We need a dancing toy robot for our web shop, for children from 5 up: a humanoid upper body riding a chunky two-wheeled scooter. Switch it on and it drives about on hard floors, plays a tune and throws moving coloured light on the room. There's no remote, so when it hits a wall it has to get itself away within a few seconds. Children should be able to set the arms and the visor by hand, and they should stay put. Plan on 200,000 a year, at a factory cost under 5 dollars without batteries.

It stands 210 mm tall and weighs under 500 g with batteries. It runs on 4.5 V from ordinary alkaline cells, does at least 0.2 m/s and plays for 2 hours on a set. Packed, it has to fit a space of 250 x 200 x 170 mm inside our padding; the arms can be set however you like for that. Most of our returns are toys broken in the parcel or in the first week. So it should survive a 1 m drop in its carton, a 90 N tug sideways on either hand, being lifted by the head, and a child holding on to anything that turns. It must pass EN 71-1 and ASTM F963, and the batteries must not come out without a tool.

The factory is an ordinary toy maker: a tool room, moulding, painting, pad printing, ultrasonic welding and assembly lines. It buys from die casters, spring and wire shops, stampers, turners, rubber moulders, board assemblers, motor makers and carton printers.

**Design reasoning**

## What the brief comes down to

- **Speed:** 0.2 m/s on a 20 mm wheel is 191 rpm. A size 130 motor turns at 9,000 rpm under load, so the reduction may be 47:1 at most.
- **Weight:** I work with 400 g, or 3.9 N. Three AA cells are 69 g of it.
- **Hand tug:** 90 N at the fingertips, 94 mm from the elbow, puts about 8.7 N m into the far end of the upper arm's bend, 97 mm away.
- **Lifting by the head:** the waist carries the base, 3.2 N.
- **Price:** 5 dollars leaves room for one motor and no sensors.

## Getting off a wall, and the other main choices

| Choice | Option | At the brief's limits | Result |
|---|---|---|---|
| Drive | Motor on each 92 mm side wheel, with bump sensing | 0.2 m/s is 42 rpm, so 217:1 twice, plus two reversing drivers | Too dear |
| | One driven turret, free to swivel | 34.6:1 once, no sensor | Chosen |
| Moving light | LEDs turning with the wheels | Four sliding contacts a side for three colours | Wear and cost |
| | Fixed LEDs behind turning faceted domes | No contacts | Chosen |
| Cells | Three AAA | About 0.8 Ah / 0.45 A = 1.8 h | Too short |
| | Three AA | About 1.8 Ah / 0.45 A = 4 h | Chosen |
| Waist | Screwed to the base | Passes every knock into the bosses | Lost |
| | Sprung hooks | Hold 3.2 N, let go under a hard pull | Chosen |

The big side wheels are therefore fixed rings, 10 mm clear of the floor. Only the clear domes inside them turn. The toy stands on the turret's two wheels in front and two free rollers behind.

## One motor for wheels, turret and domes

Gears of 10:30, 10:30 and 10:24 drive an upright shaft at 21.6:1. It runs down the turret's swivel axis, so no wire crosses the swivel. A 10:16 pinion and crown gear then turn the drive axle, 34.6:1 in all. This last mesh carries all the traction, so it has module 0.7 where the others have 0.5.

While the wheels can roll, the tyres' grip holds the turret's heading. When they are blocked, the pinion walks round the crown and swings the turret until the toy can leave.

A branch of 10:60 and 10:56 turns both domes on one 3 mm axle at 101:1, or 89 rpm. Its crown gear drives the axle through a 12-notch ratchet and a sprung pawl, which slips when a dome is held.

| Axis | Needs | Has |
|---|---|---|
| Drive wheels | 0.2 N, at 5% of the weight | 0.8 mN m x 34.6 x 0.9⁴ = 18 mN m, or 1.8 N at 10 mm |
| Turret swing | 2 N on the tyres x 0.7 x 10.4 mm = 15 mN m | 12.6 mN m rated, about 29 at the stall cut-off |
| Domes | Bearing drag | Clutch slips at about 20 mN m, 1.4 N on the crown's teeth |
| Shoulder | 28 g at 43 mm = 12 mN m | About 145 mN m from an O-ring, to be tested |
| Visor | Under 1 mN m | About 20 mN m from two O-rings, to be tested |

A comparator cuts the motor at two thirds of its stall current: 0.45 s on, 1 s off, until it is free. After five failed starts in a row it stays off until the toy is switched on again.

## Light through the domes

Each dome has flat facets outside and a convex back of radius 23.5 mm behind each. In polycarbonate that gives a focal length of 23.5 / 0.585 = 40 mm, close to the distance of the lamps. Each facet but the middle one, where the hub stands, throws a spot of each LED that shines on it, and the spots move as the dome turns. The gap between dome and ring is 0.8 mm, too narrow for a finger.

## Arms that pose and a waist that lets go

Each arm turns in a slanted shoulder socket. A 16.15 mm journal carries an O-ring squeezed by a fifth, and a tail runs in a rib 16.5 mm behind the shoulder's face. The elbow is a bent tube, 15.4 mm across with 2 mm walls. At 90 N it sees 90 x 97 / 251 mm³ = 35 MPa as a straight tube, but about 55 on the inner side of its tight bend, against about 40 for ABS.

The waist's hooks have 0.9 mm barbs with a 55-degree return. I estimate release at about 27 N, still to be tested.

## Materials and processes at 200,000 a year

At this volume, moulds pay for every plastic piece. Most shells are plain halves with 1.5 mm walls and about a degree of draft. They close on bosses that enter wells by 1.2 mm and so locate them.

| Pieces | Material | Process | What it asks |
|---|---|---|---|
| Body shells, skirt, battery door, switch clamp, rings, arms, helmet, face window, visor, lamps, trim | ABS | Injection moulding | Even walls; slides only on chassis, visor and fist |
| Domes, cannon barrels | PC | Injection moulding | Gates out of sight |
| Chest lens | PS | Injection moulding | Gate on its flange |
| Eight gears, pawl, turret, gearbox, wheels, rollers | Acetal | Injection moulding | Press-fit bores with lead-ins |
| Tyres | TPE | Injection moulding | Stretched over a ridged rim |
| Axles, upright shaft | C10C steel, nickel | Cut wire, knurled | Straight, 2 and 3 mm |
| Roller pins | C10C steel, nickel | Cold headed | Head formed in one blow |
| Battery contacts | Spring steel, nickel | Stamped | Barbs that bite into slots |
| Battery springs | Spring steel, nickel | Coiled | Soldered to the contacts |
| Three boards | FR4 | Etched and soldered | Simple outlines |

The price also decides that the head and tail lamps are unlit coloured inserts, and that the motor needs no program.

**Bought:** motor, 27 mm speaker, 2 A slide switch, cells, three gear pins, four O-rings, a retaining washer and 30 tapping screws, 28 of them one size.

## Fifteen leads, all in the base

One lead joins the cells to the switch. Two more for the supply, two each for motor and speaker and four for each lamp board run to sockets on the main board. Nothing above the deck is wired, so the upper body can come off freely.

## Building and opening it

1. Rollers, contacts, switch and gearbox tray go into the chassis.
2. The turret goes in from below with its upright shaft, and the upright gear is pressed on while the turret is still open. Drive axle, cover and skirt follow.
3. Gears, lid, motor and boards go in from above. The main axle is laid in complete with pawl, crown gear and domes.
4. The hood is screwed on from below, and the rings close over T-ribs on the body.
5. The torso halves close round neck and arms, the waist closes round the torso, and the upper body snaps on.

For repair, the rings unscrew, the hood lifts off and the main axle lifts out. Cells sit under a door with two toes and one captive screw.

## Check against the brief

- **Height 210 mm:** met with the arms lowered, 210 mm over the visor in any position; a raised hand stands higher.
- **Packing space:** met with both arms 42 degrees forward, about 210 x 174 x 147 mm in 250 x 200 x 170 mm.
- **Under 500 g:** to be weighed. The working figure is 400 g; adding up the pieces comes nearer 450 g.
- **4.5 V:** met, three cells x 1.5 V. **2 hours:** about 4 by calculation, to be tested.
- **0.2 m/s:** met on good cells, 0.27 m/s at the motor's rated speed; to be tested on worn ones, as the speed falls with the voltage.
- **Leaves a wall in seconds:** to be tested, as it depends on the tyres' grip.
- **Tune and moving light:** provided; loudness and spots to be tested.
- **Arms and visor stay put:** to be tested.
- **90 N on a hand:** missed on paper at the elbow's bend, and to be tested once that is mended; elsewhere the arm stays below 40 MPa even with the pull at the fingertips, notches not counted. Inside the forearm the arm's end bears on a 2.2 mm rib: 90 N x 78 mm / 8 mm = 880 N, about 33 MPa if the rib takes it alone, where a 1.1 mm rib would see 67. The elbow's 2 mm walls see 90 N x 97 mm / 251 mm³ = 35 MPa; walls of 1.5 mm would save a little plastic and cooling time, but reach 42. Those are sums for a straight tube: the bend's radius of only 14 mm raises the 35 about 1.6 times on the inner side, to about 55 MPa. The arm's flattened end, 14 mm across and 12 mm over its flats, sees 90 N x 78 mm / 240 mm³ = 29 MPa at the forearm's mouth, where 12.6 mm across would reach 43. The mouth's own 2.1 mm wall takes 880 - 90 = 790 N on those 12 mm, about 31 MPa. The O-ring's groove at the shoulder sees 90 N x 98 mm / 231 mm³ = 38 MPa before its notch effect, too near the limit to pass without a pull test. The upper arm therefore needs a stronger plastic, or a wider bend with a stouter tube and journal, before that test.
- **Lifting by the head:** to be tested, about 27 N against 3.2 N.
- **Holding what turns:** clutch, turret and stall cut-off cover it; to be tested.
- **1 m carton drop, EN 71-1, ASTM F963:** to be tested.
- **Batteries need a tool:** met, as a screw holds the door.
- **200,000 a year:** the processes suit it.
- **Under 5 dollars:** not costed; pieces, moulds and assembly must be priced before release. One motor, no sensors, unlit lamps and mostly plain two-part moulds serve it.

Trade-offs I accept: the skirt runs 1.5 mm above the floor, so this is a toy for hard floors only. The tyres run only a few tenths clear of the turret's wall. The crown mesh has little overlap between teeth, and nothing is sealed against hair or dust. The rib in each forearm is thicker than the skin it stands on, and may leave a faint sink mark outside.

Hair I accept only as dirt: a child's own can wind in beside the tyres, and a cut-off that kept trying would go on pulling. A counter on the main board therefore keeps the motor off after five failed starts in a row, about 6 s, until the toy is switched on again. A test with a tress of hair must show that the pull until then is harmless.

The stronger upper arm, the pricing, the pull test on the hands and the test with the tress of hair all hold up the toy's release.

design.py (build123d, millimetres) builds the pieces and their assembly, and ends with product, the parts list, where each made piece names the folder of its shop programs. Its other words: bodies: what moves as one, the first standing still; joins: how the copies of a body hold; joints: a tree, each at 0 in the pose drawn; flexible: thin and springy; stops: copies that meet at the end of a range; couples: gears, screws, belts and cables; rolls: how it runs on the floor; cables: drawn only; order: each copy with the way it comes from, and how far; show: about six seconds of the product at work; along: threaded on before the wire is fixed; bends: pressed aside as the other moves; yearly: how many are made in a year; spec: the ratings, loads, sizes and flows of such a product; drives: what moves each axis. Part 1 of 3:

FILE: design.py
"""Dancing toy robot: a humanoid body clipped on a bump-and-go base. Its left is +x, and it faces -y."""

import math

from build123d import *


# Moulded walls and screw joints
WALL, RIB, DRAFT = 1.5, 1.2, 1.0
CORE_DRAFT, SHUT_OFF = 0.6, 3.5  # on ribs, bosses and seats; where a mould's halves shut on each other
PLAY = 0.1
SCREW_D, SCREW_LENGTH, SMALL_SCREW_D, SMALL_SCREW_LENGTH = 2.3, 8, 2, 6
PILOT_UNDER, CLEAR_D, BOSS_D, WELL_D = 0.4, 2.7, 4.6, 5.0  # a pilot is so much under its screw
SPIGOT = 1.2  # each boss enters the other half's well by this much, and locates it

# Base: heights above the floor
FLOOR_Z, SEAM_Z, PANEL_Z, NOSE_Z, FENDER_Z, TAIL_Z, DECK_Z = 22, 56, 68, 74.4, 87.3, 98.5, 101
PANEL_BACK_Y = -54.6
TUB = [(FLOOR_Z, 35.5, -50, 64, 6), (28, 36.6, -54, 65.2, 5), (40, 37.7, -58, 66.3, 3.5), (SEAM_Z, 38.3, -60.3, 67, 2.4), (76, 38.8, -61.4, 67.5, 2)]  # z, half width, front, rear, corner
TUB_BOW = (3.8, 5)  # the front and the rear wall are bowed by this much
NOSE = [(-60, 49), (-62.2, 50), (-64.4, 62), (-65.1, 70.5), (-64.6, 73), (-63.6, 75)]  # y, z
NOSE_FRONT, NOSE_CORNER = [(13.2, 42), (13.9, NOSE_Z)], 3.6  # x, z
CHIN, CHIN_Z = [(9.2, -48.8), (15, -68)], 49.5  # the recess under the nose: x, y, and its top
CHIN_RIBS = [(11.6, FLOOR_Z + 1.5), (14.4, 50.5)]  # x, z
GRILLE_Z, GRILLE_LENGTH = (63.5, 70), 15.5
HEADLAMP = [(17.2, 65.6), (34.4, 65), (34.8, 58.4), (20.5, 55.4), (17.3, 59.6)]  # x, z
BEZEL, BEZEL_PROUD = [(12.5, 67.7), (35.7, 67.7), (35.8, 56.4), (19.6, 53), (15.2, 58.2), (12.5, 58.2)], 0.6  # the frame round each headlamp
HEADLAMP_FACE, HEADLAMP_DEPTH = Plane((26, -58.9, 60), x_dir=(1, 0.135, 0), z_dir=(0.135, -1, -0.07)), 3.05
COWL = [(-60.1, 67), (-57.2, 73), (-51.5, 78.5), (-43, 82.3), (-30, 85)], [(50, 85), (59, 82), (64.5, 74), (66.5, 62)]  # front and rear curve: y, z
FENDER = [(-58.8, 67), (-56.8, 75), (-50.8, 82.2), (-41, 86.3), (-28, FENDER_Z)], [(54, FENDER_Z), (60, 84.5), (63.3, 76), (64.2, 62)]
FENDER_X, FENDER_BEVEL = 29.2, (2.8, 4.2)  # bevel of the inner side: width, fall
BONNET = [(-63, 67), (-62.4, 75), (-59.8, 81), (-55.5, 86.5), (-49, 90), (-42, 91.6)], [(-39.5, 91.6), (-37, 89.5), (-35.5, 84), (-35, 70)]
BOW_X, BOW = 26, 6.5  # the nose falls back by BOW at BOW_X from the middle
BONNET_ACROSS = [(0, 0, 0), (7.5, 0.5, 0), (12.6, 1.5, 0.2), (15.2, 2.9, 1.1), (17, 5.4, 4), (18.6, 8.6, 9)]  # x at the nose, fall back, fall down
BONNET_SPREAD = 0.6  # degrees by which a section turns outward, for each mm from the middle
BROW = [[(15, -45, 91), (0, -45, 91), (15, -38, 98.6)], [(15, -45, 91), (15, -38, 98.6), (29, -36, 93.5)], [(15, -38, 98.6), (0, -38, 98.6), (15, -30, 99)],
        [(15, -38, 98.6), (15, -30, 99), (29, -36, 93.5)], [(29, -36, 93.5), (31.6, -43, 82), (32.2, -28, 85)], [(15, -31, 99), (0, -31, 99), (15, -28.6, 85)],
        [(0, -46.5, 82), (15, -46.5, 82), (15, -45, 91)]]  # flat faces, each through three corners
RIDGE = [[(12, -36, 97.6), (0, -36, 97.6), (12, -15, 97.6)], [(12, -36, 97.6), (12, -15, 97.6), (15, -15, 85)], [(0, -34, 98), (9, -34, 98), (0, -35, 80)], [(0, -12, 98), (9, -12, 98), (0, -11, 80)]]
DECK = [[(0, 0, DECK_Z), (9, 0, DECK_Z), (0, 9, DECK_Z)], [(19.5, -17, DECK_Z), (19.5, 17, DECK_Z), (25, -17, 98.7)], [(25, -17, 98.7), (25, 17, 98.7), (30, -17, 87)],
        [(0, -24, DECK_Z), (9, -24, DECK_Z), (0, -25.5, 90)], [(13, -24, DECK_Z), (25, -18.5, 98.7), (26, -20.5, 88)], [(0, 22, DECK_Z), (9, 22, DECK_Z), (0, 25, 90)]]
TAIL = [[(0, 20, TAIL_Z), (9, 20, TAIL_Z), (0, 50, TAIL_Z)], [(20.5, 20, TAIL_Z), (20.5, 55, TAIL_Z), (27, 20, 95)], [(27, 20, 95), (27, 40, 95), (30, 20, 87)],
        [(0, 59, TAIL_Z), (9, 59, TAIL_Z), (0, 60.4, 75)], [(17, 59, TAIL_Z), (27, 46, 95), (28, 55, 82)], [(0, 14, 98), (9, 14, 98), (0, 12, 80)]]
BADGE, BADGE_FACE = [(0, -55.4), (5.2, -60.8)], Plane((0, -59, 83.5), z_dir=(0, -0.82, 0.57))  # the raised triangle on the bonnet: x, y
BADGE_CORNER = 1  # blunt to a child's hand
PLAQUE, PLAQUE_PROUD = [(14.6, -44.2), (14, -32.4)], 1  # on the brow
RIDGE_RIB, GRILLE_RIB = [(9.6, -31.5), (11.6, -31.5), (11.6, -23.5), (9.6, -23.5)], [(10.8, 22.5), (12.2, 22.5), (12.2, 42), (17, 42), (17, 45), (10.8, 45)]
DECK_DISH, DECK_POCKET = ((18.4, 4.4), 9.6, 5.2, 0.5), (4.1, 6)  # dish: size, y, its notch's radius, depth; pocket at the front tongue: length, x of its ribs
FIN_X, FIN_WIDTH, FIN_REAR_Y = 18, 4, 77
FIN = [(44, 88), (47, 98), (55, 103.5), (73, 101), (FIN_REAR_Y - 0.8, 97)]  # y, z
TAIL_LAMP_AT, TAIL_LAMP_SIZE, TAIL_LAMP_PEGS = (33.9, 48), (5.6, 11, 1.6), (-3, 3)  # head and tail lamps are unlit inserts
HOOD_SCREWS, HOOD_MEET_Z = [(24.6, -37), (29.2, 49)], 74
SPEAKER_Y, SPEAKER_D, SPEAKER_DEPTH = 40, 27, 5

# Side wheels: fixed rings, 10 mm clear of the floor. The toy stands on its turret and two rollers, and the motor spins the domes in the rings for the light show
AXLE_D, AXLE_LENGTH, AXLE_BOSS_X = 3, 152, 44
TREAD = [(40, 41.8), (43.8, 43.3), (45.6, 47), (46, 51), (45.4, 55.5), (43.3, 59.4), (40.8, 61)]  # radius, x
WHEEL_INNER, WHEEL_OUTER = [(30, 39.9)], [(40.3, 62), (36.5, 63.1), (33.2, 63.5)]
WHEEL_ROOM = [(36, 61.5), (20, 63.3)]  # the inner face of the outer side wall
WHEEL_SCREW_Y, WHEEL_SCREW_X = 39.5, 51
MOUNT_Y, MOUNT_WEB, MOUNT_FLANGE, MOUNT_R, MOUNT_KEY_R = 24, 2.2, (8, 2), 35, 32  # T-ribs that carry a ring; flange: width, thickness
DOME_R, DOME_X, DOME_BASE_R, DOME_FLANGE = 41.5, 37.4, 32.4, (34.4, 59, 60.4)  # flange: radius, from x, to x
FACET_RINGS, FACET_STEP, FACET_R = 5, 11.9, DOME_R - 0.15
LENSLET_R, LENSLET_THICK = 23.5, 1.9  # behind each facet; in PC its focal length is 40, the distance of the lamps
DOME_HUB = (AXLE_BOSS_X + 0.5, 69)  # its end, and where its press seat begins

# Bump-and-go drive; gears, journals and thrust faces are greased
TURRET_Y, WELL_R, WELL_Z = -29, 19.5, 4
SKIRT_R, SKIRT_Z = 22.1, (1.5, 12.5)
TURRET_R, TURRET_Z, TURRET_SCREW_Y = 17.4, (2.6, 19.4), 10.6
DRIVE_R, DRIVE_WIDTH, DRIVE_X, TYRE, TYRE_STRETCH = 10, 4.4, 8.2, 1.6, 0.35
TYRE_SHOULDER = (1, 0.8)  # fall, width; the stretched tyre's shoulder runs clear of the turret's round wall
DRIVE_WALL, SUMP_R, SUMP_X = (6.4, 7.7), 7.55, (2.4, 6.2)  # the faces of the axle's bearing walls; the cover's room for the crown
SHAFT_D, SHAFT_BORE, PRESS_BORE, NECK_D = 2, 2.2, 1.94, 6
UPRIGHT_Z, PINION_LENGTH = (13, 37.7), 4.8  # gear and pinion are pressed flush with the shaft's ends
MODULE, DRIVE_MODULE, SHIFT, BACKLASH, FACE = 0.5, 0.7, 0.3, 0.1, 2  # the last mesh, which carries all traction, has the coarser teeth
PINION_TEETH, WHEEL_TEETH, UPRIGHT_TEETH, DRIVE_CROWN_TEETH, TAKE_OFF_TEETH, AXLE_CROWN_TEETH = 10, 30, 24, 16, 60, 56
TRAY_Z, LID_Z, GEAR_LEVELS = 34, 44.6, (35.7, 38, 40.3)
TRAY = [(-25.6, -31), (-15, -39), (6, -39), (23.5, -14), (23.5, 18.5), (-3, 18.5), (-12.5, 8), (-14, -2.5), (-25.6, -4)]
LID_SCREWS, TRAY_SCREWS, PIN_LENGTH = [(-12, -33.2), (20.4, 15.4)], [(-2, -43), (27.5, -5)], 12
MOTOR_D, MOTOR_FLATS, MOTOR_LENGTH, MOTOR_RPM, MOTOR_TORQUE = 20, 15, 25, 9000, 0.0008  # size 130; N m under load
MOTOR_Z, MOTOR_CAP, MOTOR_SHAFT = LID_Z + WALL, 2.3, (9.4, 38)  # its face; its rear boss; shaft: beyond the face, in all
ROLLER_AT, ROLLER_WIDTH, LUG_X = (31.3, 30), 4.6, 25
ROLLER_PIN_LENGTH, ROLLER_PIN_HEAD = ROLLER_AT[0] + ROLLER_WIDTH + 0.3 - LUG_X, (2.6, 1)


def polar(radius, angle):
    return Vector(radius * math.cos(math.radians(angle)), radius * math.sin(math.radians(angle)))


def centres(teeth):
    """Distance between a pinion and the wheel that it drives."""
    return MODULE * (PINION_TEETH + teeth) / 2


UPRIGHT_AT = Vector(0, TURRET_Y)
SECOND_AT = UPRIGHT_AT + polar(centres(UPRIGHT_TEETH), 135)
FIRST_AT = SECOND_AT + polar(centres(WHEEL_TEETH), 90)
MOTOR_AT = FIRST_AT + polar(centres(WHEEL_TEETH), 195)
TAKE_OFF_AT = Vector(FIRST_AT.X + math.sqrt(centres(TAKE_OFF_TEETH) ** 2 - FIRST_AT.Y ** 2), 0)
PINS = [(FIRST_AT, TRAY_Z - 0.8), (SECOND_AT, TRAY_Z - 0.8), (TAKE_OFF_AT, TRAY_Z + 1)]
CROWN_DISC, CROWN_ADDENDUM, CROWN_FLOAT = 1.3, 0.7, (0.2, 0.05)  # addendum: in modules; float: into the mesh, and out of it onto the thrust face
AXLE_CROWN_BACK, DRIVE_CROWN_BACK = (module * (PINION_TEETH / 2 + 1.3 + SHIFT) + CROWN_DISC for module in (MODULE, DRIVE_MODULE))  # from the pinion's axis
DRIVE_HUB = (CROWN_FLOAT[0] - DRIVE_WALL[0], DRIVE_WALL[0] - CROWN_FLOAT[1])
# The domes' slip clutch, measured from the axle crown's pinion. It slips at about 20 mN m: 1.4 N on the crown's teeth, and a third of the motor's rated torque.
CROWN_HUB, RATCHET_TEETH, RATCHET_R, RATCHET_LAND = (-2.6, 7.7), 12, (2.7, 3.4), 0.25
PAWL_R, PAWL_THICK, PAWL_BITE, PAWL_Z, PAWL_SPOKE = 7.3, 1.2, 0.45, (5.7, 8.7, 15), (3, 1.6)  # z: arms from, to, and the hub's end; spoke: width, thickness
DRIVE_RATIO = (WHEEL_TEETH / PINION_TEETH) ** 2 * UPRIGHT_TEETH / PINION_TEETH  # motor to upright shaft

# Cells and electrics
CELL_D, CELL_LENGTH, CELL_PITCH, CELL_Z = 14.3, 50.3, 14.7, 24.9  # IEC R6 (AA), 14.5 x 50.5 at most
BAY_X, BAY_Y, BAY_Z, BAY_WALL = 22.1, (-1.2, 55.6), (17.5, 32.4), 1.3
CONTACT, CONTACT_GAP, CONTACT_WIDTH, CONTACT_Z, CONTACT_TAB = 0.3, 1.0, 13.8, (17.7, 32.2), (3.2, 3.2, 38)  # tab: offset, width, top
CONTACT_SHIFT, CONTACT_CORNER, CONTACT_EYE = 0.33, 0.2, (1, 36.3)  # outward from the cells' middles; eye for the wire: diameter, height
CONTACT_BARB, CONTACT_DIMPLE = (0.34, 10.4), (2.8, 0.35)  # barb: height, place; dimple: top diameter, height
TAB_X, TAB_Z = CELL_PITCH + CONTACT_SHIFT + CONTACT_TAB[0], CONTACT_EYE[1]
SPRING_D, SPRING_WIRE, SPRING_FREE = 4.8, 0.45, 7.5
SPRING_FITTED = BAY_Y[1] - BAY_Y[0] - 2 * CONTACT_GAP - CONTACT_DIMPLE[1] - CELL_LENGTH
DOOR_SCREW_Y, DOOR_HOOK_X, DOOR_HOOK_HALF, DOOR_FRONT_Y, DOOR_RISER, DOOR_SLIDE = 60, 13, 5, -8.2, 1.6, 3.6
DOOR_HALF, DOOR_RIM = BAY_X + BAY_WALL + 0.25 + RIB, 4.2
DOOR = [(DOOR_HALF, DOOR_FRONT_Y), (DOOR_HALF, BAY_Y[1] + 3.2), (5, DOOR_SCREW_Y + 4)]
SWITCH_SIZE, SWITCH_HANDLE, SWITCH_THROW, SWITCH_PIN = (6.7, 12.7, 6.4), (3.9, 5), 2.2, (4.7, 6.4)  # SS-12D10; handle: width, length; pins: pitch, length
SWITCH_AT, SWITCH_Z, SWITCH_HOLES = (-27.8, -13), FLOOR_Z + WALL, 8.8
CLAMP_Z = SWITCH_Z + SWITCH_SIZE[2]
BOARD_AT, BOARD_Z, BOARD_SIZE, BOARD_THICK, BOARD_HOLES = (0, 36), 40.5, (44, 32), 1.6, [(-18.5, 12.5), (18.5, -12.5)]
LAMP_BOARD_X, LAMP_BOARD_HALF, LAMP_BOARD_Z, LAMP_WINDOW = 34.6, 20, (42, 48, 60), (4.2, 17.5, 3.4)  # window: from y, to y, half height
SOCKETS = {"J1": ((-11, 12.5), 0), "J2": ((-4, -12.5), 0), "J3": ((6, 12.5), 0), "J4": ((18.5, 1), 90), "J5": ((-18.5, -1), 270)}  # first pin, and the way to the next
SOCKET_PITCH, WIRE_D, LAMP_PADS, LED_Y = 2, 0.9, (-5.4, -8.5, 3.6), (-14, -7.5, 7.5)  # pads: first, below the axle, pitch

# Upper body: heights above the floor; rows are z, half width, depth
BODY_Y = -1
WAIST_Z, NECK_Z, EAR_Z, LENS_Z, LENS_D = 129.5, 177.2, 189.5, 155.3, 16.6
FOOT = (19, 18.6, 2)  # half width, half length, thickness
HOOK_X, HOOK_HALF, HOOK_THICK, HOOK_Z, BARB = 15.1, 4.6, 1.45, (86.5, 91), 0.9  # hook: tip, and the socket's lower edge
BARB_RETURN = 55  # degrees from the pull: the hooks carry the base's 3.2 N, and cam out at a pull of about 27 N
HOOK_TIP, SOCKET_LEAD_IN = (13.4, 14.4), 0.9  # together they catch a hook that comes down 1.8 aside
TONGUE_Y, TONGUE_HALF = 17.3, 9
WAIST = [(101.6, 16.6, 13.2), (106, 21.3, 15.6), (110, 24.6, 17), (116, 26, 17.7), (121, 25.7, 17.9), (125, 24.2, 18.6), (130.5, 22.2, 19.6)]
APRON = [(101.5, 24, 18.2), (110, 26.6, 18.5), (120, 26.6, 19), (130.5, 23, 20.4)]
APRON_FRONT, BELT = [(8.4, 102), (13.5, 121.4)], [(12, 120.3), (30, 121), (30, 124.4), (8, 127)]  # x, z
BUCKLE, BUCKLE_BED = [(2.2, 121.6), (4.2, 124), (4.2, 126.4)], [(3.4, 118.6), (6.9, 122.6), (7.3, 129)]
WAIST_SCREWS = [(16, 113.5)]
CHEST = [(127, 20.3, 17.6), (131, 21.1, 18.3), (136, 24, 19.9), (142, 27.7, 21.9), (151, 30.3, 23.6), (160, 30.2, 23.8), (168, 27.8, 21.8), (173.5, 23.8, 17.8), (177.8, 17.6, 11.2)]
PEC = [(9, 160), (12.5, 165.2), (21.3, 174.2), (25, 168), (27.3, 158), (26.3, 150), (19, 142.5), (8.5, 138.5), (6, 146)]
BREASTPLATE = [(4, 140), (6.2, 146), (10.4, 150.5), (11.2, 158), (9.6, 162.6), (11.4, 165.6)]
LENS_NOTCH = [(3, 141.6), (4.9, 149.5)]  # sunk in the breastplate, under the lens
BELLY = [(5, 130.5), (8, 133.5), (7.4, 137), (11, 141), (11, 151)]
SHOULDER_ROOT = [(19, 168), (22, 177.5), (27, 183), (34, 185), (42, 180), (45, 168), (42, 155), (33, 150.3), (23, 156)]  # outlines: x, z
SHOULDER = [(31.4, 170), (32.3, 182.5), (35, 188.5), (40, 190.2), (49, 188.7), (56, 184), (59.2, 176), (59.4, 166), (55.6, 155.5), (48, 148.3), (40.5, 146.6), (34.6, 149), (32, 157)]
SHOULDER_CAP = [(38.4, 179), (38.8, 188.5), (42.5, 192.8), (50, 191.8), (54.6, 187.2), (55, 178), (51.4, 169), (45.5, 166), (40, 170)]
SHOULDER_DEPTHS = (15.6, 18, 18.6)
CHEST_FULL, WAIST_FULL = {True: 2.45, False: 3.2}, {True: 2.9, False: 3.6}  # how square the front and the back half are
TORSO_SCREWS = [(13, 139.5), (41, 177.5)]
WAIST_NECK, HEAD_NECK = (12, 9), (6.5, 5.5)  # half width, depth
HELMET = [(-13, 12.8, 17), (-8.5, 15.1, 18), (-3.5, 15.8, 18.1), (2.5, 15.7, 17.3), (8.5, 13.9, 15.2), (13.5, 10.4, 11.5), (17, 5.8, 6.6)]  # z from the ears
HELMET_TOP, HELMET_BACK, HELMET_SCREW_Z = 16.8, 0.92, 11.8
WINDOW = [(3.7, -3.9), (4.1, -6.6), (9.5, -5.4), (11.8, -0.8), (12.5, 3.4), (12.5, 6.2), (10.3, 9.8), (3.9, 10), (3.6, 8.2)]  # upright at the sides, for the gate
WINDOW_DEPTH, WINDOW_BACK = (0.25, 1.65), 7.8  # of its faces, below the helmet's skin; its flat back, ahead of the parting
WINDOW_GATE_X = 12.1  # the window's short upright sides stand back from the rebate, for the gate's mark
LEDGE_WIDTH, LEDGE_DEPTH = 1.4, 2.85  # the rebate in which it lies
VISOR = [(17.9, 3), (17.6, 9.5), (15.6, 14.4), (11.2, 18.2), (6, 20), (0, 20.6)]  # x, radius
VISOR_EDGES, VISOR_SWING, VISOR_WALL = (60, 175), 75, 1.3
BROW_TAB_R = 18.7  # from the ears; the visor swings over it
EAR_X, EAR_D, EAR_BUTTON_D, EAR_PIN_D = (16.6, 20), 11, 7, 4
EAR_STEM_D, EAR_RING, EAR_RING_X = 3.2, (3, 1.5), 14.7  # an O-ring 3 x 1.5 in the helmet grips each stem

# Arms. Each swivels in a slanted socket; the shoulder shells are part of the torso.
ARM_TILT, ARM_BEND, ARM_ROLL, ARM_D, ARM_WALL, ARM_BEND_R = 22, 72.5, 9, 15.4, 2, 14
RIGHT_SWING, LEFT_SWING = 42, 88  # forward from hanging
SWING_RANGES = (36.7, 322.1), (36.3, 322.6)  # over the top, from the side wheel in front to the side wheel behind
SOCKET = Plane((52.6, 0, 160), x_dir=(math.sin(math.radians(ARM_TILT)), 0, math.cos(math.radians(ARM_TILT))), z_dir=(math.cos(math.radians(ARM_TILT)), 0, -math.sin(math.radians(ARM_TILT))))
ELBOW_OUT, FOREARM_DOWN = 13.7, 15
COLLAR_R = 10.5
SOCKET_WALL, SOCKET_D, ROOT_BORE, TAIL_D, TAIL_DEPTH, TAIL_RIB = 3.6, 16.4, 8.6, 10, 16.5, 1.8  # 90 N across the fist gives 33 MPa at the ring's groove
RING_BORE, RING_CORD, RING_SQUEEZE = 14, 1.5, 0.2
TANG = (7, 6)  # radius, flats
FOREARM = [(12.2, 1.6), (15.7, 6.5), (18.4, 16.6), (19.5, 28.6), (18.9, 36.6), (17.4, 42.6)]  # radius, along the arm
FOREARM_SCREWS, PAD_AT, PAD_D, PAD_R = (15.5, 33), 23.7, 12.5, 20.6
BAND, MUZZLE_R, MUZZLE_END = (42.9, 53.2, 15.1), 14.1, 60.2  # band: from, to, bore radius
BARREL_COUNT, BARREL_CIRCLE, BARREL_D, BARREL_END, BARREL_DISC = 6, 7.6, 4.6, 69, (12.6, 11.3, 51, 52.6)  # disc: radius, flats, from, to
SHIELD = [(2.4, 49), (5.4, 41.5), (5.2, 30.5), (3, 27.5)]  # x, along the arm
STRAP = [(2.5, 4), (2.5, 10.5)]  # the armour's first step, at the elbow
GEM = [(1.6, 46.2), (3.7, 41), (3.6, 32.4)]
CUFF, WRIST = (18.2, 41.8, 47.9), (15, 14)  # cuff: radius, from, to; wrist: radius, flats
PALM = [(-5.5, 47), (9, 47), (11.8, 62), (9, 67.5), (3, 67.5)]  # x, along the arm
FINGER = [(7.6, 61), (12.2, 62.5), (11.6, 69.4), (9.7, 71.8), (4.8, 76.6), (2.6, 77.5), (-3.4, 78.8), (-10, 78), (-10, 74.4), (-2.8, 74.5), (2.6, 72.6), (7, 68)]
KNUCKLES = [(8.4, 70.2), (2.9, 75), (-3.4, 76.6)]
KNUCKLE_GROOVES, THUMB_GROOVE, GROOVE_D = [(10.7, 70.7), (3.7, 77.2), (-4.6, 78.8)], (-12.2, 59.2), 1.7  # across the joints
PALM_PLATE = [(1, 47), (8.4, 47), (10.2, 59.5), (6.4, 61)]
THUMB = [(-11.4, 47), (-11.6, 58.6), (-14.6, 63.6), (-12, 71.8), (-7.7, 71), (-10, 64), (-7.2, 59), (-7, 47)]
THUMB_WEB = [(-8, 47), (-4, 47), (-0.8, 56), (-8, 56)]
FINGER_WIDTH, FINGER_SHORT, FINGER_STEP, THUMB_HALF = 5.8, -7.4, 0.4, 6

FRONT = Plane.XZ
SIDES = (1, -1)


# ---------------------------------------------------------------- shapes that many pieces use

def sin(angle):
    return math.sin(math.radians(angle))


def cos(angle):
    return math.cos(math.radians(angle))


def tan(angle):
    return math.tan(math.radians(angle))


def rect(x0, x1, y0, y1):
    return [(x0, y0), (x1, y0), (x1, y1), (x0, y1)]


def both(points):
    """An outline from its right half."""
    return [*points, *[(-x, y) for x, y in reversed(points) if x]]


def pairs(points):
    return [(side * x, y) for x, y in points for side in SIDES]


def mirrored(*solids):
    """Left and right."""
    return [*solids, *(solid.mirror(Plane.YZ) for solid in solids)]


def inset(points, by):
    """The outline with every side moved inward."""
    following = [*points[1:], points[0]]
    turn = math.copysign(1, sum(a[0] * b[1] - a[1] * b[0] for a, b in zip(points, following)))
    moved = []
    for a, p, b in zip([points[-1], *points], points, following):
        u, v = (Vector(p) - Vector(a)).normalized(), (Vector(b) - Vector(p)).normalized()
        way = Vector(-u.Y - v.Y, u.X + v.X) * (turn * by / (1 + u.dot(v)))
        moved.append((p[0] + way.X, p[1] + way.Y))
    return moved


def outline(points, height, radius=0):
    wire = Wire.make_polygon([(x, y, height) for x, y in points])
    return wire.fillet_2d(radius, wire.vertices()) if radius else wire


def pad(points, start, end, taper=CORE_DRAFT, plane=Plane.XY, radius=0):
    """An outline drawn from start to end along the plane's normal; it narrows on the way by the taper."""
    if not taper:
        return Solid.extrude(plane * Face(outline(points, start, radius)), plane.z_dir * (end - start))
    lean = abs(end - start) * tan(taper)
    far = outline(inset(points, lean), end, radius and max(radius - lean, 0.3))
    return Solid.make_loft([plane * outline(points, start, radius), plane * far], ruled=True)


def turned(profile, at=(0, 0), plane=Plane.XY):
    """A profile of (radius, height) revolved about the plane's normal; a list within it is a smooth curve."""
    x, y = tuple(at)[:2]

    def spot(point):
        return plane.from_local_coords((x + point[0], y, point[1]))

    runs = [[spot(p) for p in run] if isinstance(run, list) else [spot(run)] for run in profile]
    edges = [Edge.make_spline(run) for run in runs if len(run) > 1]
    edges += [Edge.make_line(a[-1], b[0]) for a, b in zip(runs, [*runs[1:], runs[0]])]
    return Solid.revolve(Face(Wire(edges)), 360, Axis(spot((0, 0)), plane.z_dir))


def peg(d, start, end, at=(0, 0), taper=CORE_DRAFT, plane=Plane.XY):
    """A round peg, or the pin for a hole, d across at its start."""
    return turned([(0, start), (d / 2, start), (d / 2 - abs(end - start) * tan(taper), end), (0, end)], at, plane)


def tube(outer, inner, start, end, at=(0, 0), plane=Plane.XY):
    """A drafted ring that stands on a wall at start."""
    lean = abs(end - start) * tan(CORE_DRAFT)
    return turned([(inner / 2, start), (outer / 2, start), (outer / 2 - lean, end), (inner / 2 + lean, end)], at, plane)


def flatted(radius, flats, start, end, turn=0):
    """A round shank with two flats, which carry torque."""
    return (peg(2 * radius, start, end, taper=0) & pad(rect(-30, 30, -flats, flats), -50, 99, 0)).rotate(Axis.Z, turn)


def beyond(solid, plane):
    return solid.split(plane, Keep.TOP)


def boss(at, meet, root, plane=Plane.XY):
    return peg(BOSS_D, meet, root, at, -CORE_DRAFT, plane)


def pilot(at, meet, end, plane=Plane.XY, d=SCREW_D):
    """The hole in which a screw forms its own thread, with a lead-in."""
    way, r = math.copysign(1, end - meet), (d - PILOT_UNDER) / 2
    return turned([(0, meet), (d / 2 + 0.1, meet), (r, meet + 0.35 * way), (r - abs(end - meet) * tan(0.55), end), (0, end)], at, plane)


def well(at, meet, root, plane=Plane.XY):
    """The tube that sinks a screw's head from the outer skin at root to the boss at meet, and the hole in it."""
    way, r = math.copysign(1, meet - root), WELL_D / 2
    seat, mouth = meet - way * WALL, r + abs(meet - root) * tan(CORE_DRAFT)
    bore = [(0, root), (mouth, root), (r, seat), (CLEAR_D / 2, seat), (CLEAR_D / 2, meet), (BOSS_D / 2 + PLAY, meet), (r + 0.1, meet + way * SPIGOT), (0, meet + way * SPIGOT)]
    return peg(WELL_D + 2 * RIB - 0.2, meet + way * SPIGOT, root, at, -CORE_DRAFT, plane), turned(bore, at, plane)


def half_shell(skin, room, ribs=(), bosses=(), wells=(), plane=FRONT):
    """One half of a screwed housing, on the plane's normal side. bosses: (place, depth of the pilot); wells: places."""
    tubes = [well(at, SPIGOT, 30, plane) for at in wells]
    inside = [*ribs, *(boss(at, -SPIGOT, 30, plane) for at, _ in bosses), *(outer for outer, _ in tubes)]
    with BuildPart() as shell:
        add(skin)
        add(room.cut(*inside) if inside else room, mode=Mode.SUBTRACT)
        for at, depth in bosses:
            add(boss(at, -SPIGOT, 0.5, plane))
            add(pilot(at, -SPIGOT, depth, plane), mode=Mode.SUBTRACT)
        for _, bore in tubes:
            add(bore, mode=Mode.SUBTRACT)
    return shell.part


def column(rows, wall=0.0, deep=1.0, full=2.3):
    """The front half of a smooth upright body. full: 2 gives ellipses, 3 is squarer."""
    line, wires, count = Edge.make_spline([Vector(a, b * deep, z) for z, a, b in rows]), [], 14
    for k in range(count):
        p, t = line.position_at(k / (count - 1)), line.tangent_at(k / (count - 1))
        a, b = (size - wall * min(math.hypot(1, slope / t.Z), 2.2) for size, slope in ((p.X, t.X), (p.Y, t.Y)))
        points = []
        for angle in range(-15, 196, 15):
            r = (abs(cos(angle)) ** full + abs(sin(angle)) ** full) ** (-1 / full)
            points.append(Vector((a - b * r * sin(angle) * tan(2)) * r * cos(angle), -b * r * sin(angle), p.Z))
        wires.append(Wire([Edge.make_spline(points, parameters=list(range(len(points)))), Edge.make_line(points[-1], points[0])]))
    return beyond(Solid.make_loft(wires), FRONT)


def cushion(points, depth, wall=0.0, crown=None, full=2.45):
    """The front half of a rounded lump with this outline."""
    rim, ring, wires = Edge.make_spline([Vector(x, 0, z) for x, z in points], periodic=True), [], []
    middle = Vector(crown[0], 0, crown[1]) if crown else Face(Wire([rim])).center()
    for k in range(24):
        p, t = rim.position_at(k / 24), rim.tangent_at(k / 24)
        normal = Vector(t.Z, 0, -t.X)
        ring.append(p + normal * (wall * math.copysign(1, normal.dot(middle - p))))
    for angle in (0, 10, 22, 34, 46, 58, 68, 77, 85):
        r = (cos(angle) ** full + sin(angle) ** full) ** (-1 / full)
        size, high = r * cos(angle) * (1 - 0.05 * sin(angle)), r * sin(angle) * (depth - wall)
        section = [middle + (p - middle) * size + Vector(0, -high, 0) for p in ring]
        wires.append(Wire([Edge.make_spline(section, periodic=True, parameters=list(range(25)))]))
    return Solid.make_loft(wires)


def faceted(faces, wall, inside):
    """What lies between the fenders and within these flat faces and their mirror images, less the wall."""
    half = FENDER_X + 1.3 - wall
    body = pad(rect(-half, half, -90, 90), 76, 120)
    for corners in faces:
        for side in SIDES:
            a, b, c = (Vector(x * side, y, z) for x, y, z in corners)
            normal = (b - a).cross(c - a).normalized()
            normal *= math.copysign(1, normal.dot(Vector(inside) - a))
            if side > 0 or abs(normal.X) > 1e-6:
                body = beyond(body, Plane(a + normal * wall, z_dir=normal))
    return body


def softened(solid, radius, above):
    """The solid with its upper edges rounded."""
    return solid.fillet(radius, [e for e in solid.edges() if e.center().Z > above])


# ---------------------------------------------------------------- chassis and hood

def tub(wall=0.0):
    wires = []
    for z, half, front, rear, corner in TUB:
        x, front, rear = half - wall, front + wall * 1.1, rear - wall
        corners = [(-x, front + TUB_BOW[0], z), (x, front + TUB_BOW[0], z), (x, rear - TUB_BOW[1], z), (-x, rear - TUB_BOW[1], z)]
        wire = Wire([Edge.make_three_point_arc(corners[0], (0, front, z), corners[1]), Edge.make_line(*corners[1:3]),
                     Edge.make_three_point_arc(corners[2], (0, rear, z), corners[3]), Edge.make_line(corners[3], corners[0])])
        wires.append(wire.fillet_2d(max(corner - wall, 0.8), wire.vertices()))
    return Solid.make_loft(wires)


def below_seam(gap=0.0):
    """All that is the chassis's side of its stepped seam with the hood."""
    step = [(-99, -20), (99, -20), (99, SEAM_Z), (PANEL_BACK_Y + gap, SEAM_Z), (PANEL_BACK_Y - 0.7 + gap, PANEL_Z + gap), (-99, PANEL_Z + gap)]
    return pad(step, -70, 70, 0, Plane.YZ)


def nose(wall=0.0):
    wires = []
    for x in (-BOW_X, 0, BOW_X):
        curve = [Vector(x, y + wall + BOW * bool(x), z) for y, z in (NOSE[1:-2] + [(NOSE[-3][0] - 0.2, 76)] if wall else NOSE[1:])]
        foot = Vector(x, NOSE[0][0] + BOW * bool(x) + 4, NOSE[0][1] + 0.6 + wall)
        curve[0] += Vector(0, 0, wall)
        wires.append(Wire([Edge.make_spline(curve), *Wire.make_polygon([curve[-1], (x, -45, curve[-1].Z), (x, -45, foot.Z), foot, curve[0]], close=False).edges()]))
    across = [(NOSE_FRONT[0][0] - wall, 48), (NOSE_FRONT[1][0] - wall - 0.2, 77)] if wall else NOSE_FRONT
    return Solid.make_loft(wires) & pad(both(across), -PANEL_BACK_Y + 0.9 - 3 * wall, 70, DRAFT, FRONT, 0 if wall else NOSE_CORNER)


def chin(wall=0.0):
    return pad(inset(both(CHIN), -wall), FLOOR_Z - 2, CHIN_Z + wall, DRAFT)


def headlamp_window(side):
    return pad([(side * x, z) for x, z in HEADLAMP], 55, 63, 0, FRONT)


def axle_boss(side):
    return peg(AXLE_D + 2 * WALL + 0.6, side * (TUB[3][1] - 1), side * AXLE_BOSS_X, (0, SEAM_Z), 3, Plane.YZ)


def wheel_side(radius):
    """The x of a ring's inner side wall, on the face toward the body."""
    (r0, x0), (r1, x1) = WHEEL_INNER[0], TREAD[0]
    return x0 + (radius - r0) * (x1 - x0) / (r1 - r0)


def mount_webs(level, way, grow=0.0):
    half, end = MOUNT_WEB / 2 + grow, wheel_side(MOUNT_KEY_R) + WALL + 1
    return [pad(rect(35, end, y - half, y + half), level, level + way * MOUNT_R, 0.55) for y in (-MOUNT_Y, MOUNT_Y)]


def wheel_mounts(way):
    """T-ribs. A ring's halves close over them: its side wall lies behind their flanges, and their webs key it; way is 1 in the hood"""
    (width, thick), x, gap = MOUNT_FLANGE, wheel_side(MOUNT_KEY_R), WALL + 1.5 * PLAY
    flanges = [pad(rect(x + gap - 0.3, x + gap + thick, y - width / 2, y + width / 2), SEAM_Z, SEAM_Z + way * MOUNT_R, 0.55) for y in (-MOUNT_Y, MOUNT_Y)]
    reach = peg(2 * MOUNT_R, 30, 50, (0, SEAM_Z), 0, Plane.YZ)
    groove = turned([(MOUNT_KEY_R, x - PLAY), (50, x - 1.5), (50, wheel_side(50) + gap), (MOUNT_KEY_R, x + gap)], (0, SEAM_Z), Plane.YZ)
    return mirrored(*((web.fuse(flange) & reach).cut(groove) for web, flange in zip(mount_webs(SEAM_Z, way), flanges)))


def seam_openings(way):
    """The axle's bearings and the windows for the wheel lamps, half in each shell; way is 1 in the hood."""
    y0, y1, half = LAMP_WINDOW
    windows = [[(s * y0, SEAM_Z), (s * y1, SEAM_Z), (s * (y1 - 0.4), SEAM_Z + way * half), (s * (y0 + 0.4), SEAM_Z + way * half)] for s in SIDES]
    return mirrored(peg(AXLE_D + 0.25, 35.5, AXLE_BOSS_X + 1, (0, SEAM_Z), 0, Plane.YZ), *(pad(w, 35.5, 39.5, 0, Plane.YZ) for w in windows))


def bay(wall=0.0):
    """The room for the cells, or with a wall its outside."""
    if wall:
        room = rect(-BAY_X - wall, BAY_X + wall, BAY_Y[0] - wall, BAY_Y[1] + wall)
        return pad(inset(room, -0.15), FLOOR_Z, BAY_Z[1] + 1.4).fuse(pad(inset(room, -0.15), FLOOR_Z, BAY_Z[0]))
    return pad(rect(-BAY_X, BAY_X, *BAY_Y), BAY_Z[1], BAY_Z[0] - 1, -CORE_DRAFT)


def contact_rails():
    """Lips and backing ribs between which the contacts slide, at the front wall; the rear wall has them turned round."""
    y, split, top, end = BAY_Y[0], -CELL_PITCH / 2, BAY_Z[1] + 0.5, BAY_Z[0] + 1
    lip = (y + CONTACT_GAP, y + CONTACT_GAP + 1.05)
    rails = [pad(rect(x0, x1, *lip), top, end, 0.5) for x0, x1 in ((-BAY_X - 0.8, -BAY_X + 2.2), (BAY_X - 2.2, BAY_X + 0.8), (split - 2, split + 2))]
    rails.append(pad(rect(split - 0.6, split + 0.6, y - 0.8, lip[0] + 0.5), top, end, 0.5))
    return rails + [pad(rect(x - 1, x + 1, y - 0.8, y + CONTACT_GAP - CONTACT), top, end, 0.5) for x in (-CELL_PITCH, 0, CELL_PITCH)]


def turned_round(shape):
    """From the front of the bay to its rear."""
    return shape.rotate(Axis((0, sum(BAY_Y) / 2, 0), (0, 0, 1)), 180)


def door_hook(start, end, grow=0.0):
    """An outline as wide as a hook of the battery door, between two distances behind the door's front."""
    return rect(DOOR_HOOK_X - DOOR_HOOK_HALF - grow, DOOR_HOOK_X + DOOR_HOOK_HALF + grow, DOOR_FRONT_Y + start, DOOR_FRONT_Y + end)


def roller_pin_hole():
    return peg(AXLE_D - 0.08, LUG_X - 0.5, ROLLER_AT[0] + 1, (ROLLER_AT[1], DRIVE_R), 0, Plane.YZ)


def make_chassis():
    inner_floor = FLOOR_Z + WALL
    wells = [well(at, HOOD_MEET_Z, FLOOR_Z - 0.5) for at in pairs(HOOD_SCREWS)]
    lug = rect(LUG_X, ROLLER_AT[0] - 0.1, ROLLER_AT[1] - 5.5, ROLLER_AT[1] + 5.5)
    with BuildPart() as chassis:
        # the tub, with the nose panel, the recess under it and the lower ends of the fins
        add(tub())
        fillet(chassis.edges().group_by(Axis.Z)[0], 2.5)
        add(below_seam(), mode=Mode.INTERSECT)
        add(tub(-0.7) & pad(both(CHIN_RIBS), 45, 70, 0, FRONT))
        add(mirrored(tub(-BEZEL_PROUD) & pad(BEZEL, 56, 64, 2, FRONT, 0.8)))
        add(nose())
        add(mirrored(pad([(64, SEAM_Z), (FIN_REAR_Y, SEAM_Z), (FIN_REAR_Y - 1.5, 50), (64, 36)], FIN_X - FIN_WIDTH / 2, FIN_X + FIN_WIDTH / 2, 0, Plane.YZ) & pad(rect(FIN_X - FIN_WIDTH / 2, FIN_X + FIN_WIDTH / 2, 60, 80), SEAM_Z, 30)))
        add(wheel_mounts(-1))
        # inside: guides for the lamp boards, and ribs that tie the screw wells to the walls
        guides = [pad(rect(LAMP_BOARD_X - 3, 40, y - 0.75, y + 0.75), FLOOR_Z, SEAM_Z - 1, 0.5) for y in (-LAMP_BOARD_HALF + 1.3, LAMP_BOARD_HALF - 1.3)]
        slot = pad(rect(LAMP_BOARD_X - BOARD_THICK - 0.12, LAMP_BOARD_X + 0.12, -25, 25), LAMP_BOARD_Z[1], SEAM_Z, -CORE_DRAFT)
        ties = [pad(rect(x + 3.3, 40, y - 0.7, y + 0.7), FLOOR_Z, SEAM_Z - 14, 0.5) for x, y in HOOD_SCREWS]
        room = beyond(tub(WALL), Plane.XY.offset(inner_floor)).fuse(nose(2.2))
        add(room.cut(chin(WALL), *mirrored(*(guide.cut(slot) for guide in guides), *ties)), mode=Mode.SUBTRACT)
        add(chin(), mode=Mode.SUBTRACT)
        add([outer & pad(rect(-50, 50, -60, 60), FLOOR_Z + 0.5, 90, 0) for outer, _ in wells])
        add([bore for _, bore in wells], mode=Mode.SUBTRACT)
        # headlamp windows and grille
        add([headlamp_window(side) for side in SIDES], mode=Mode.SUBTRACT)
        for z, y in zip(GRILLE_Z, (63.5, 64)):
            with BuildSketch(FRONT.offset(y)):
                with Locations((0, z)):
                    SlotOverall(GRILLE_LENGTH, 1.3)
            extrude(amount=3, mode=Mode.SUBTRACT)
        # the axle's bearings
        add([beyond(axle_boss(side), Plane((0, 0, SEAM_Z), z_dir=(0, 0, -1))) for side in SIDES])
        add(seam_openings(-1), mode=Mode.SUBTRACT)
        # the turret's well, with four ribs that centre the skirt, and four on which the turret lands when the toy is pressed down
        add(tube(2 * WELL_R + 0.3, 2 * (WELL_R - WALL) - 0.2, FLOOR_Z + 0.5, WELL_Z, UPRIGHT_AT))
        ribs = pad(rect(WELL_R - 1, SKIRT_R - 1.3, -0.7, 0.7), FLOOR_Z + 0.5, WELL_Z, 0.5), pad(rect(TURRET_R - 2.4, WELL_R - 1.1, -0.8, 0.8), FLOOR_Z + 0.5, TURRET_Z[1] + 0.8)
        add([rib.rotate(Axis.Z, angle).translate(UPRIGHT_AT) for rib in ribs for angle in range(45, 360, 90)])
        add(peg(NECK_D + 3.3, FLOOR_Z - 1, inner_floor + 1, UPRIGHT_AT, 0), mode=Mode.SUBTRACT)
        # battery bay
        add(bay(BAY_WALL))
        add(bay(), mode=Mode.SUBTRACT)
        add(contact_rails() + [turned_round(rail) for rail in contact_rails()])
        add([pad(rect(x - 0.55, x + 0.55, BAY_Y[0] + 8, BAY_Y[1] - 8), BAY_Z[1] + 0.5, CELL_Z + 3.6) for x in (-CELL_PITCH / 2, CELL_PITCH / 2)])
        tab_slot = pad(rect(-TAB_X - CONTACT_TAB[1] / 2 - 0.2, -TAB_X + CONTACT_TAB[1] / 2 + 0.2, BAY_Y[0] + 0.02, BAY_Y[0] + CONTACT_GAP + 0.02), BAY_Z[1] - 0.01, BAY_Z[1] + 3, 0)
        add([tab_slot, turned_round(tab_slot)], mode=Mode.SUBTRACT)
        add(pad(rect(-2.6, 2.6, BAY_Y[1] + 0.8, DOOR_SCREW_Y + 2.4), FLOOR_Z + 0.5, BAY_Z[0], radius=0.8))
        tip = BAY_Z[0] - WALL + SCREW_LENGTH
        add(pad(rect(-BOSS_D / 2, BOSS_D / 2, BAY_Y[1] + 0.8, DOOR_SCREW_Y + 3.6), inner_floor - 0.2, tip + 1.9))
        add(pilot((0, DOOR_SCREW_Y), BAY_Z[0], tip + 0.7), mode=Mode.SUBTRACT)
        add(mirrored(pad(door_hook(-PLAY, BAY_Y[0] - 1.6 - DOOR_FRONT_Y, 0.3), FLOOR_Z - 0.1, inner_floor + 0.1, 0)), mode=Mode.SUBTRACT)
        # hollow lugs for the rollers
        add(mirrored(pad(lug, FLOOR_Z + 0.5, DRIVE_R - 4, radius=1.5)))
        add(mirrored(pad(inset(lug, WALL), inner_floor + 0.5, DRIVE_R - 4 + WALL), roller_pin_hole()), mode=Mode.SUBTRACT)
        # posts for gearbox, switch and main board
        switch = [(SWITCH_AT[0], SWITCH_AT[1] + side * SWITCH_HOLES) for side in SIDES]
        board = [(BOARD_AT[0] + x, BOARD_AT[1] + y) for x, y in BOARD_HOLES]
        for places, top, foot, d in ((TRAY_SCREWS, TRAY_Z, inner_floor, SCREW_D), (switch, CLAMP_Z, inner_floor, SMALL_SCREW_D), (board, BOARD_Z, BAY_Z[1] + 1.4, SCREW_D)):
            add([boss(at, top, foot - 0.3) for at in places])
            add([pilot(at, top, foot - 0.4, d=d) for at in places], mode=Mode.SUBTRACT)
        # the switch stands between its posts and two ribs, and its handle reaches through the floor
        flank, handle = SWITCH_SIZE[0] / 2 + PLAY, SWITCH_HANDLE[0] / 2 + 0.3
        add([rib.translate(SWITCH_AT) for rib in mirrored(pad(rect(flank, flank + RIB, -4, 4), inner_floor - 0.3, inner_floor + 2.5))])
        add(pad(rect(-handle, handle, -handle - SWITCH_THROW / 2, handle + SWITCH_THROW / 2), FLOOR_Z - 1, inner_floor + 0.1, 0).translate(SWITCH_AT), mode=Mode.SUBTRACT)
    return chassis.part


def arch(curves, x, wall, back=0.0, forward=0.0):
    """A section of the hood along the toy: a front curve, a level top and a rear curve."""
    front, rear = curves
    points = inset([(front[0][0] - 0.4, SEAM_Z - 6), *front, *rear, (rear[-1][0] + 0.3, SEAM_Z - 6)], wall)
    n = len(front)
    p = [Vector(x, y + (back if k <= n else -forward), z) for k, (y, z) in enumerate(points)]
    return Wire([Edge.make_line(p[0], p[1]), Edge.make_spline(p[1:n + 1]), Edge.make_line(p[n], p[n + 1]), Edge.make_spline(p[n + 1:-1]), Edge.make_line(p[-2], p[-1]), Edge.make_line(p[-1], p[0])])


def hood_body(wall=0.0):
    half = TUB[3][1]
    cowl = Solid.make_loft([arch(COWL, x, wall, back, forward) for x, back, forward in ((-33, 3.2, 4.2), (-15, 0, 0), (15, 0, 0), (33, 3.2, 4.2))], ruled=True)
    fender = Solid.make_loft([arch(FENDER, x, wall, back, forward) for x, back, forward in ((28, 0, 0), (39, 2.1, 2.4))], ruled=True)
    fender &= pad([(FENDER_X - 0.6 + wall, 45), (half + 0.2 - wall, 45), (half - 0.6 - wall, 90), (FENDER_X + 0.4 + wall, 90)], -80, 80, 0, FRONT)
    if not wall:
        fender = fender.fillet(0.9, [e for e in fender.edges() if e.bounding_box().size.X < 2 and e.center().Z > SEAM_Z - 5])
    width, fall = FENDER_BEVEL
    bevel = Solid.make_loft([arch(FENDER, FENDER_X + 0.9 + wall, wall + 0.25, 0.4), arch(FENDER, FENDER_X - width + wall, wall + fall, 0.4)], ruled=True)
    sections = []
    for x, back, down in [*((-x, back, down) for x, back, down in BONNET_ACROSS[:0:-1]), *BONNET_ACROSS]:
        x *= 1 - wall * 0.045
        sections.append(arch(BONNET, x, wall).translate((0, back, -down)).rotate(Axis((x, BONNET[0][0][0], 0), (0, 0, 1)), -x * BONNET_SPREAD))
    bonnet = Solid.make_loft(sections)
    blocks = [faceted(faces, wall, inside) for faces, inside in ((BROW, (0, -33, 85)), (RIDGE, (0, -25, 85)), (DECK, (0, 0, 85)), (TAIL, (0, 35, 85)))]
    if not wall:
        blocks = [softened(block, 1.1, 84) for block in blocks]
    return cowl.fuse(*mirrored(fender, bevel), bonnet, *blocks)


def hood_trim():
    """The badge on the bonnet, the plaque on the brow, and the ribs before and behind the deck."""
    badge = pad(both(BADGE), 76, 90, DRAFT, radius=BADGE_CORNER).split(BADGE_FACE, Keep.BOTTOM)
    plaque = faceted(BROW, -PLAQUE_PROUD, (0, -33, 85)) & pad(both(PLAQUE), 88, 102, DRAFT, radius=1.5)
    return [badge, softened(plaque, 0.6, 93), *mirrored(pad(RIDGE_RIB, 97, 98.6, 8), pad(GRILLE_RIB, TAIL_Z - 0.5, TAIL_Z + 1, 8))]


def hook_socket(wall=0.0):
    """The D-shaped opening in the deck for a hook of the waist, with a lead-in; with a wall, its outside."""
    shape = [(HOOK_X + PLAY, -HOOK_HALF - 0.6), (HOOK_X + PLAY, HOOK_HALF + 0.6), (11.6, HOOK_HALF + 0.6), (9.3, 2.2), (9.3, -2.2), (11.6, -HOOK_HALF - 0.6)]
    shape = [(x, y + BODY_Y) for x, y in shape]
    if wall:
        return pad(inset(shape, -wall), HOOK_Z[1], DECK_Z - 0.5, -CORE_DRAFT, radius=0.8 + wall)
    levels = [(HOOK_Z[1] - 0.5, 0), (DECK_Z - SOCKET_LEAD_IN, PLAY), (DECK_Z + 0.5, PLAY + SOCKET_LEAD_IN + 0.5)]
    return Solid.make_loft([outline(inset(shape, -grow), z, 0.8 + grow) for z, grow in levels], ruled=True)


def nose_notch(gap=PLAY):
    return pad(inset(both(NOSE_FRONT), -gap), -PANEL_BACK_Y, 70, DRAFT, FRONT, NOSE_CORNER + gap)

def make_hood():
    (dish, dish_y, notch, sunk), (pocket, rib_x) = DECK_DISH, DECK_POCKET
    post = tube(8, 4.8, DECK_Z, MOTOR_Z + MOTOR_LENGTH + MOTOR_CAP + 0.4, MOTOR_AT)
    keepers = [pad(rect(LAMP_BOARD_X - 4.6, 40, y - 0.5, y + 0.5), LAMP_BOARD_Z[2] + 0.2, 90, -0.5) for y in (-10, 10)]
    with BuildPart() as hood:
        add([hood_body(), *hood_trim(), *wheel_mounts(1)])
        for side in SIDES:
            profile = [*FIN, (FIN_REAR_Y, SEAM_Z - 1), (44, SEAM_Z - 1)]
            add(pad(profile, side * FIN_X - 3, side * FIN_X + 3, 0, Plane.YZ, 2) & pad(rect(side * FIN_X - FIN_WIDTH / 2, side * FIN_X + FIN_WIDTH / 2, 40, 80), SEAM_Z, 105, 0.55))
        # inside: screw bosses, a tube that holds the motor down, clear of its shaft, and ribs that hold the lamp boards down
        add(hood_body(WALL).cut(post, *mirrored(*keepers), *(boss(at, HOOD_MEET_Z, 99) for at in pairs(HOOD_SCREWS))), mode=Mode.SUBTRACT)
        add([pilot(at, HOOD_MEET_Z, HOOD_MEET_Z + SCREW_LENGTH + (1 if at[1] > 0 else 7)) for at in pairs(HOOD_SCREWS)], mode=Mode.SUBTRACT)
        add([axle_boss(side) for side in SIDES])
        add([below_seam(PLAY), nose_notch(), *seam_openings(1)], mode=Mode.SUBTRACT)
        # deck: sockets for the hooks, slots for the tongues, and a shallow dish
        add(mirrored(hook_socket(RIB)))
        add(mirrored(hook_socket()), mode=Mode.SUBTRACT)
        with BuildSketch(Plane.XY.offset(DECK_Z + 0.5)):
            with Locations(*[(0, BODY_Y + side * (TONGUE_Y + 1.1)) for side in SIDES]):
                RectangleRounded(2 * TONGUE_HALF + 0.6, 2.6, 0.5)
            with Locations((0, BODY_Y - TONGUE_Y + 0.2 - pocket / 2)):
                RectangleRounded(2 * TONGUE_HALF + 0.6, pocket, 0.5)
            with Locations(*pairs([(rib_x, BODY_Y - TONGUE_Y - 2.4)])):
                Rectangle(RIB, 2, align=(Align.CENTER, Align.MAX), mode=Mode.SUBTRACT)
        extrude(amount=-WALL - 0.6, mode=Mode.SUBTRACT)
        with BuildSketch(Plane.XY.offset(DECK_Z)):
            with Locations((0, dish_y)):
                RectangleRounded(*dish, 0.8)
            with Locations((0, dish_y - dish[1] / 2)):
                Circle(notch)
            with Locations((0, dish_y + dish[1] / 2)):
                Rectangle(*dish, align=(Align.CENTER, Align.MIN), mode=Mode.SUBTRACT)
        extrude(amount=-sunk, mode=Mode.SUBTRACT)
        # speaker seat and sound holes
        add(tube(SPEAKER_D + 2 * RIB + 0.2, SPEAKER_D + 0.05, TAIL_Z - 1, TAIL_Z - WALL - 3, (0, SPEAKER_Y)))
        holes = [Vector(0, SPEAKER_Y) + polar(r, 360 * k / count) for r, count in ((0, 1), (4.6, 6), (9.2, 12)) for k in range(count)]
        add([peg(2, TAIL_Z - WALL - 0.5, TAIL_Z + 0.5, at, 0) for at in holes], mode=Mode.SUBTRACT)
        add([peg(2.15, FENDER_Z - WALL - 0.1, FENDER_Z + 1, at, 0) for at in pairs([(TAIL_LAMP_AT[0], TAIL_LAMP_AT[1] + y) for y in TAIL_LAMP_PEGS])], mode=Mode.SUBTRACT)
    return hood.part


def make_left_headlamp():
    with BuildPart() as lamp:
        add(pad(inset(HEADLAMP, 0.04), 52, 65, 0, FRONT))
        split(bisect_by=HEADLAMP_FACE.offset(0.3), keep=Keep.BOTTOM)
        add(pad(inset(HEADLAMP, -1), 52, 65, 0, FRONT).split(HEADLAMP_FACE.offset(1 - HEADLAMP_DEPTH), Keep.BOTTOM))
        split(bisect_by=HEADLAMP_FACE.offset(-HEADLAMP_DEPTH))
    return lamp.part


def make_right_headlamp():
    return mirror(make_left_headlamp(), Plane.YZ)


def make_tail_lamp():
    width, length, height = TAIL_LAMP_SIZE
    with BuildPart() as lamp:
        with BuildSketch():
            RectangleRounded(width, length, 1.4)
        extrude(amount=height, taper=8)
        fillet(lamp.edges().group_by(Axis.Z)[-1], 0.6)
        with Locations(*[(0, y) for y in TAIL_LAMP_PEGS]):
            Cylinder(1, 2.4, align=(Align.CENTER, Align.CENTER, Align.MAX))
        chamfer(lamp.edges().group_by(Axis.Z)[0], 0.3)
    return lamp.part


def make_skirt():
    (low, high), bore = SKIRT_Z, SKIRT_R - 1.4
    with BuildPart() as skirt:
        with BuildSketch(Plane.XZ):
            Polygon((WELL_R - 1.2, WELL_Z), (WELL_R - 1.2, WELL_Z - 1.3), (bore - 0.8, low), (SKIRT_R - 0.6, low), (SKIRT_R - 0.1, low + 0.6), (SKIRT_R + 0.05, high),
                    (bore + 0.4, high), (bore + 0.1, high - 0.5), (bore, WELL_Z), align=None)
        revolve(axis=Axis.Z)
    return skirt.part


# ---------------------------------------------------------------- side wheels, about their axle

def wheel_ring(wall=0.0):
    """The tread and side walls; with a wall, the room inside."""
    points = inset([(20, WHEEL_INNER[0][1] - 1.9), *TREAD, *WHEEL_OUTER[:2], (20, WHEEL_OUTER[1][1] + 2)], wall)
    count = len(TREAD)
    if wall:
        return turned([points[0], points[1:count + 1], *WHEEL_ROOM], plane=Plane.YZ)
    return turned([*WHEEL_INNER, TREAD, *WHEEL_OUTER, (WHEEL_OUTER[-1][0], WHEEL_INNER[0][1] + 10), (WHEEL_INNER[0][0], WHEEL_INNER[0][1] + 10)], plane=Plane.YZ)


def wheel_notches(way):
    """In the inner eye, for the webs of the T-ribs."""
    return [web & peg(2 * MOUNT_KEY_R + 0.3, 30, 50, taper=0, plane=Plane.YZ) for web in mount_webs(0, way, 2 * PLAY)]


def wheel_half(way):
    """The half above (1) or below (-1) the seam."""
    plane = Plane.XY if way > 0 else Plane((0, 0, 0), x_dir=(1, 0, 0), z_dir=(0, 0, -1))
    screws = [(WHEEL_SCREW_X, side * WHEEL_SCREW_Y) for side in SIDES]
    ties = [pad(rect(WHEEL_SCREW_X - 0.5, WHEEL_SCREW_X + 0.5, *sorted((side * (WHEEL_SCREW_Y + 1.6), side * 47))), SPIGOT + 1, 30, -0.5, plane) for side in SIDES]
    joint = dict(bosses=[(at, 16) for at in screws], ribs=ties) if way > 0 else dict(wells=screws)
    with BuildPart() as half:
        add(half_shell(beyond(wheel_ring(), plane), wheel_ring(WALL), plane=plane, **joint))
        add(wheel_notches(way), mode=Mode.SUBTRACT)
    return half.part


def make_wheel_top():
    return wheel_half(1)


def make_wheel_bottom():
    return wheel_half(-1)


def facets():
    """A plane on each facet of the dome; its normal points inward."""
    normals = [polar(sin(ring * FACET_STEP), 60 * (k + 0.5 * (ring % 2)) / max(ring, 1)) + Vector(0, 0, cos(ring * FACET_STEP)) for ring in range(FACET_RINGS) for k in range(max(6 * ring, 1))]
    return [Plane(Vector(0, 0, DOME_X) + normal * FACET_R, z_dir=-normal) for normal in normals]


def lenslet(facet, radius=8):
    """The convex back of a facet."""
    rim = LENSLET_THICK - LENSLET_R + math.sqrt(LENSLET_R ** 2 - radius ** 2)
    arc = Edge.make_three_point_arc((0, 0, LENSLET_THICK), (LENSLET_R * sin(10), 0, LENSLET_THICK - LENSLET_R * (1 - cos(10))), (radius, 0, rim))
    back = Wire.make_polygon([arc @ 1, (radius, 0, -3), (0, 0, -3), arc @ 0], close=False)
    return facet * Solid.revolve(Face(Wire([arc, *back.edges()])), 360, Axis.Z)


def make_dome():
    """Axis z. Each facet is a lens that throws a spot of each lamp. The hub is pressed on until the axle bottoms in it, and then runs 0.5 clear of the axle's bearing."""
    radius, back, front = DOME_FLANGE
    base, hub, (end, seat), top = DOME_BASE_R, AXLE_D, DOME_HUB, DOME_X + DOME_R
    ball = turned([(0, front), (base, front), (base - 0.2, top), (0, top)])
    room = turned([(hub, end), (base - WALL + 0.2, end), (base - WALL - 0.1, DOME_X + DOME_R * cos(50)), (base * 0.7, top - 6), (hub + 0.45, top)])
    for facet in facets():
        ball, room = beyond(ball, facet), room.cut(lenslet(facet))
    with BuildPart() as dome:
        add([ball, peg(2 * radius, back, front, taper=0), peg(4 * hub, end, back, taper=0)])
        add(room, mode=Mode.SUBTRACT)
        add([peg(AXLE_D + 1, end, seat, taper=0.7), bore(AXLE_D - 0.02, seat - 0.2, AXLE_LENGTH / 2)], mode=Mode.SUBTRACT)
    return dome.part


# ---------------------------------------------------------------- gears and shafts

def bore(d, mouth, end):
    """A hole along z with a lead-in at its mouth."""
    return turned([(0, mouth), (d / 2 + 0.3, mouth), (d / 2, mouth + math.copysign(0.3, end - mouth)), (d / 2, end), (0, end)])


def half_tooth(teeth, shift, radius, module):
    """Half the angle that an involute tooth takes at this radius, in degrees."""
    base = module * teeth / 2 * cos(20)
    pressure = math.acos(min(base / radius, 1))
    pitch = (math.pi / 2 + 2 * shift * tan(20) - BACKLASH / module / 2) / teeth
    return math.degrees(pitch + tan(20) - math.radians(20) - math.tan(pressure) + pressure)
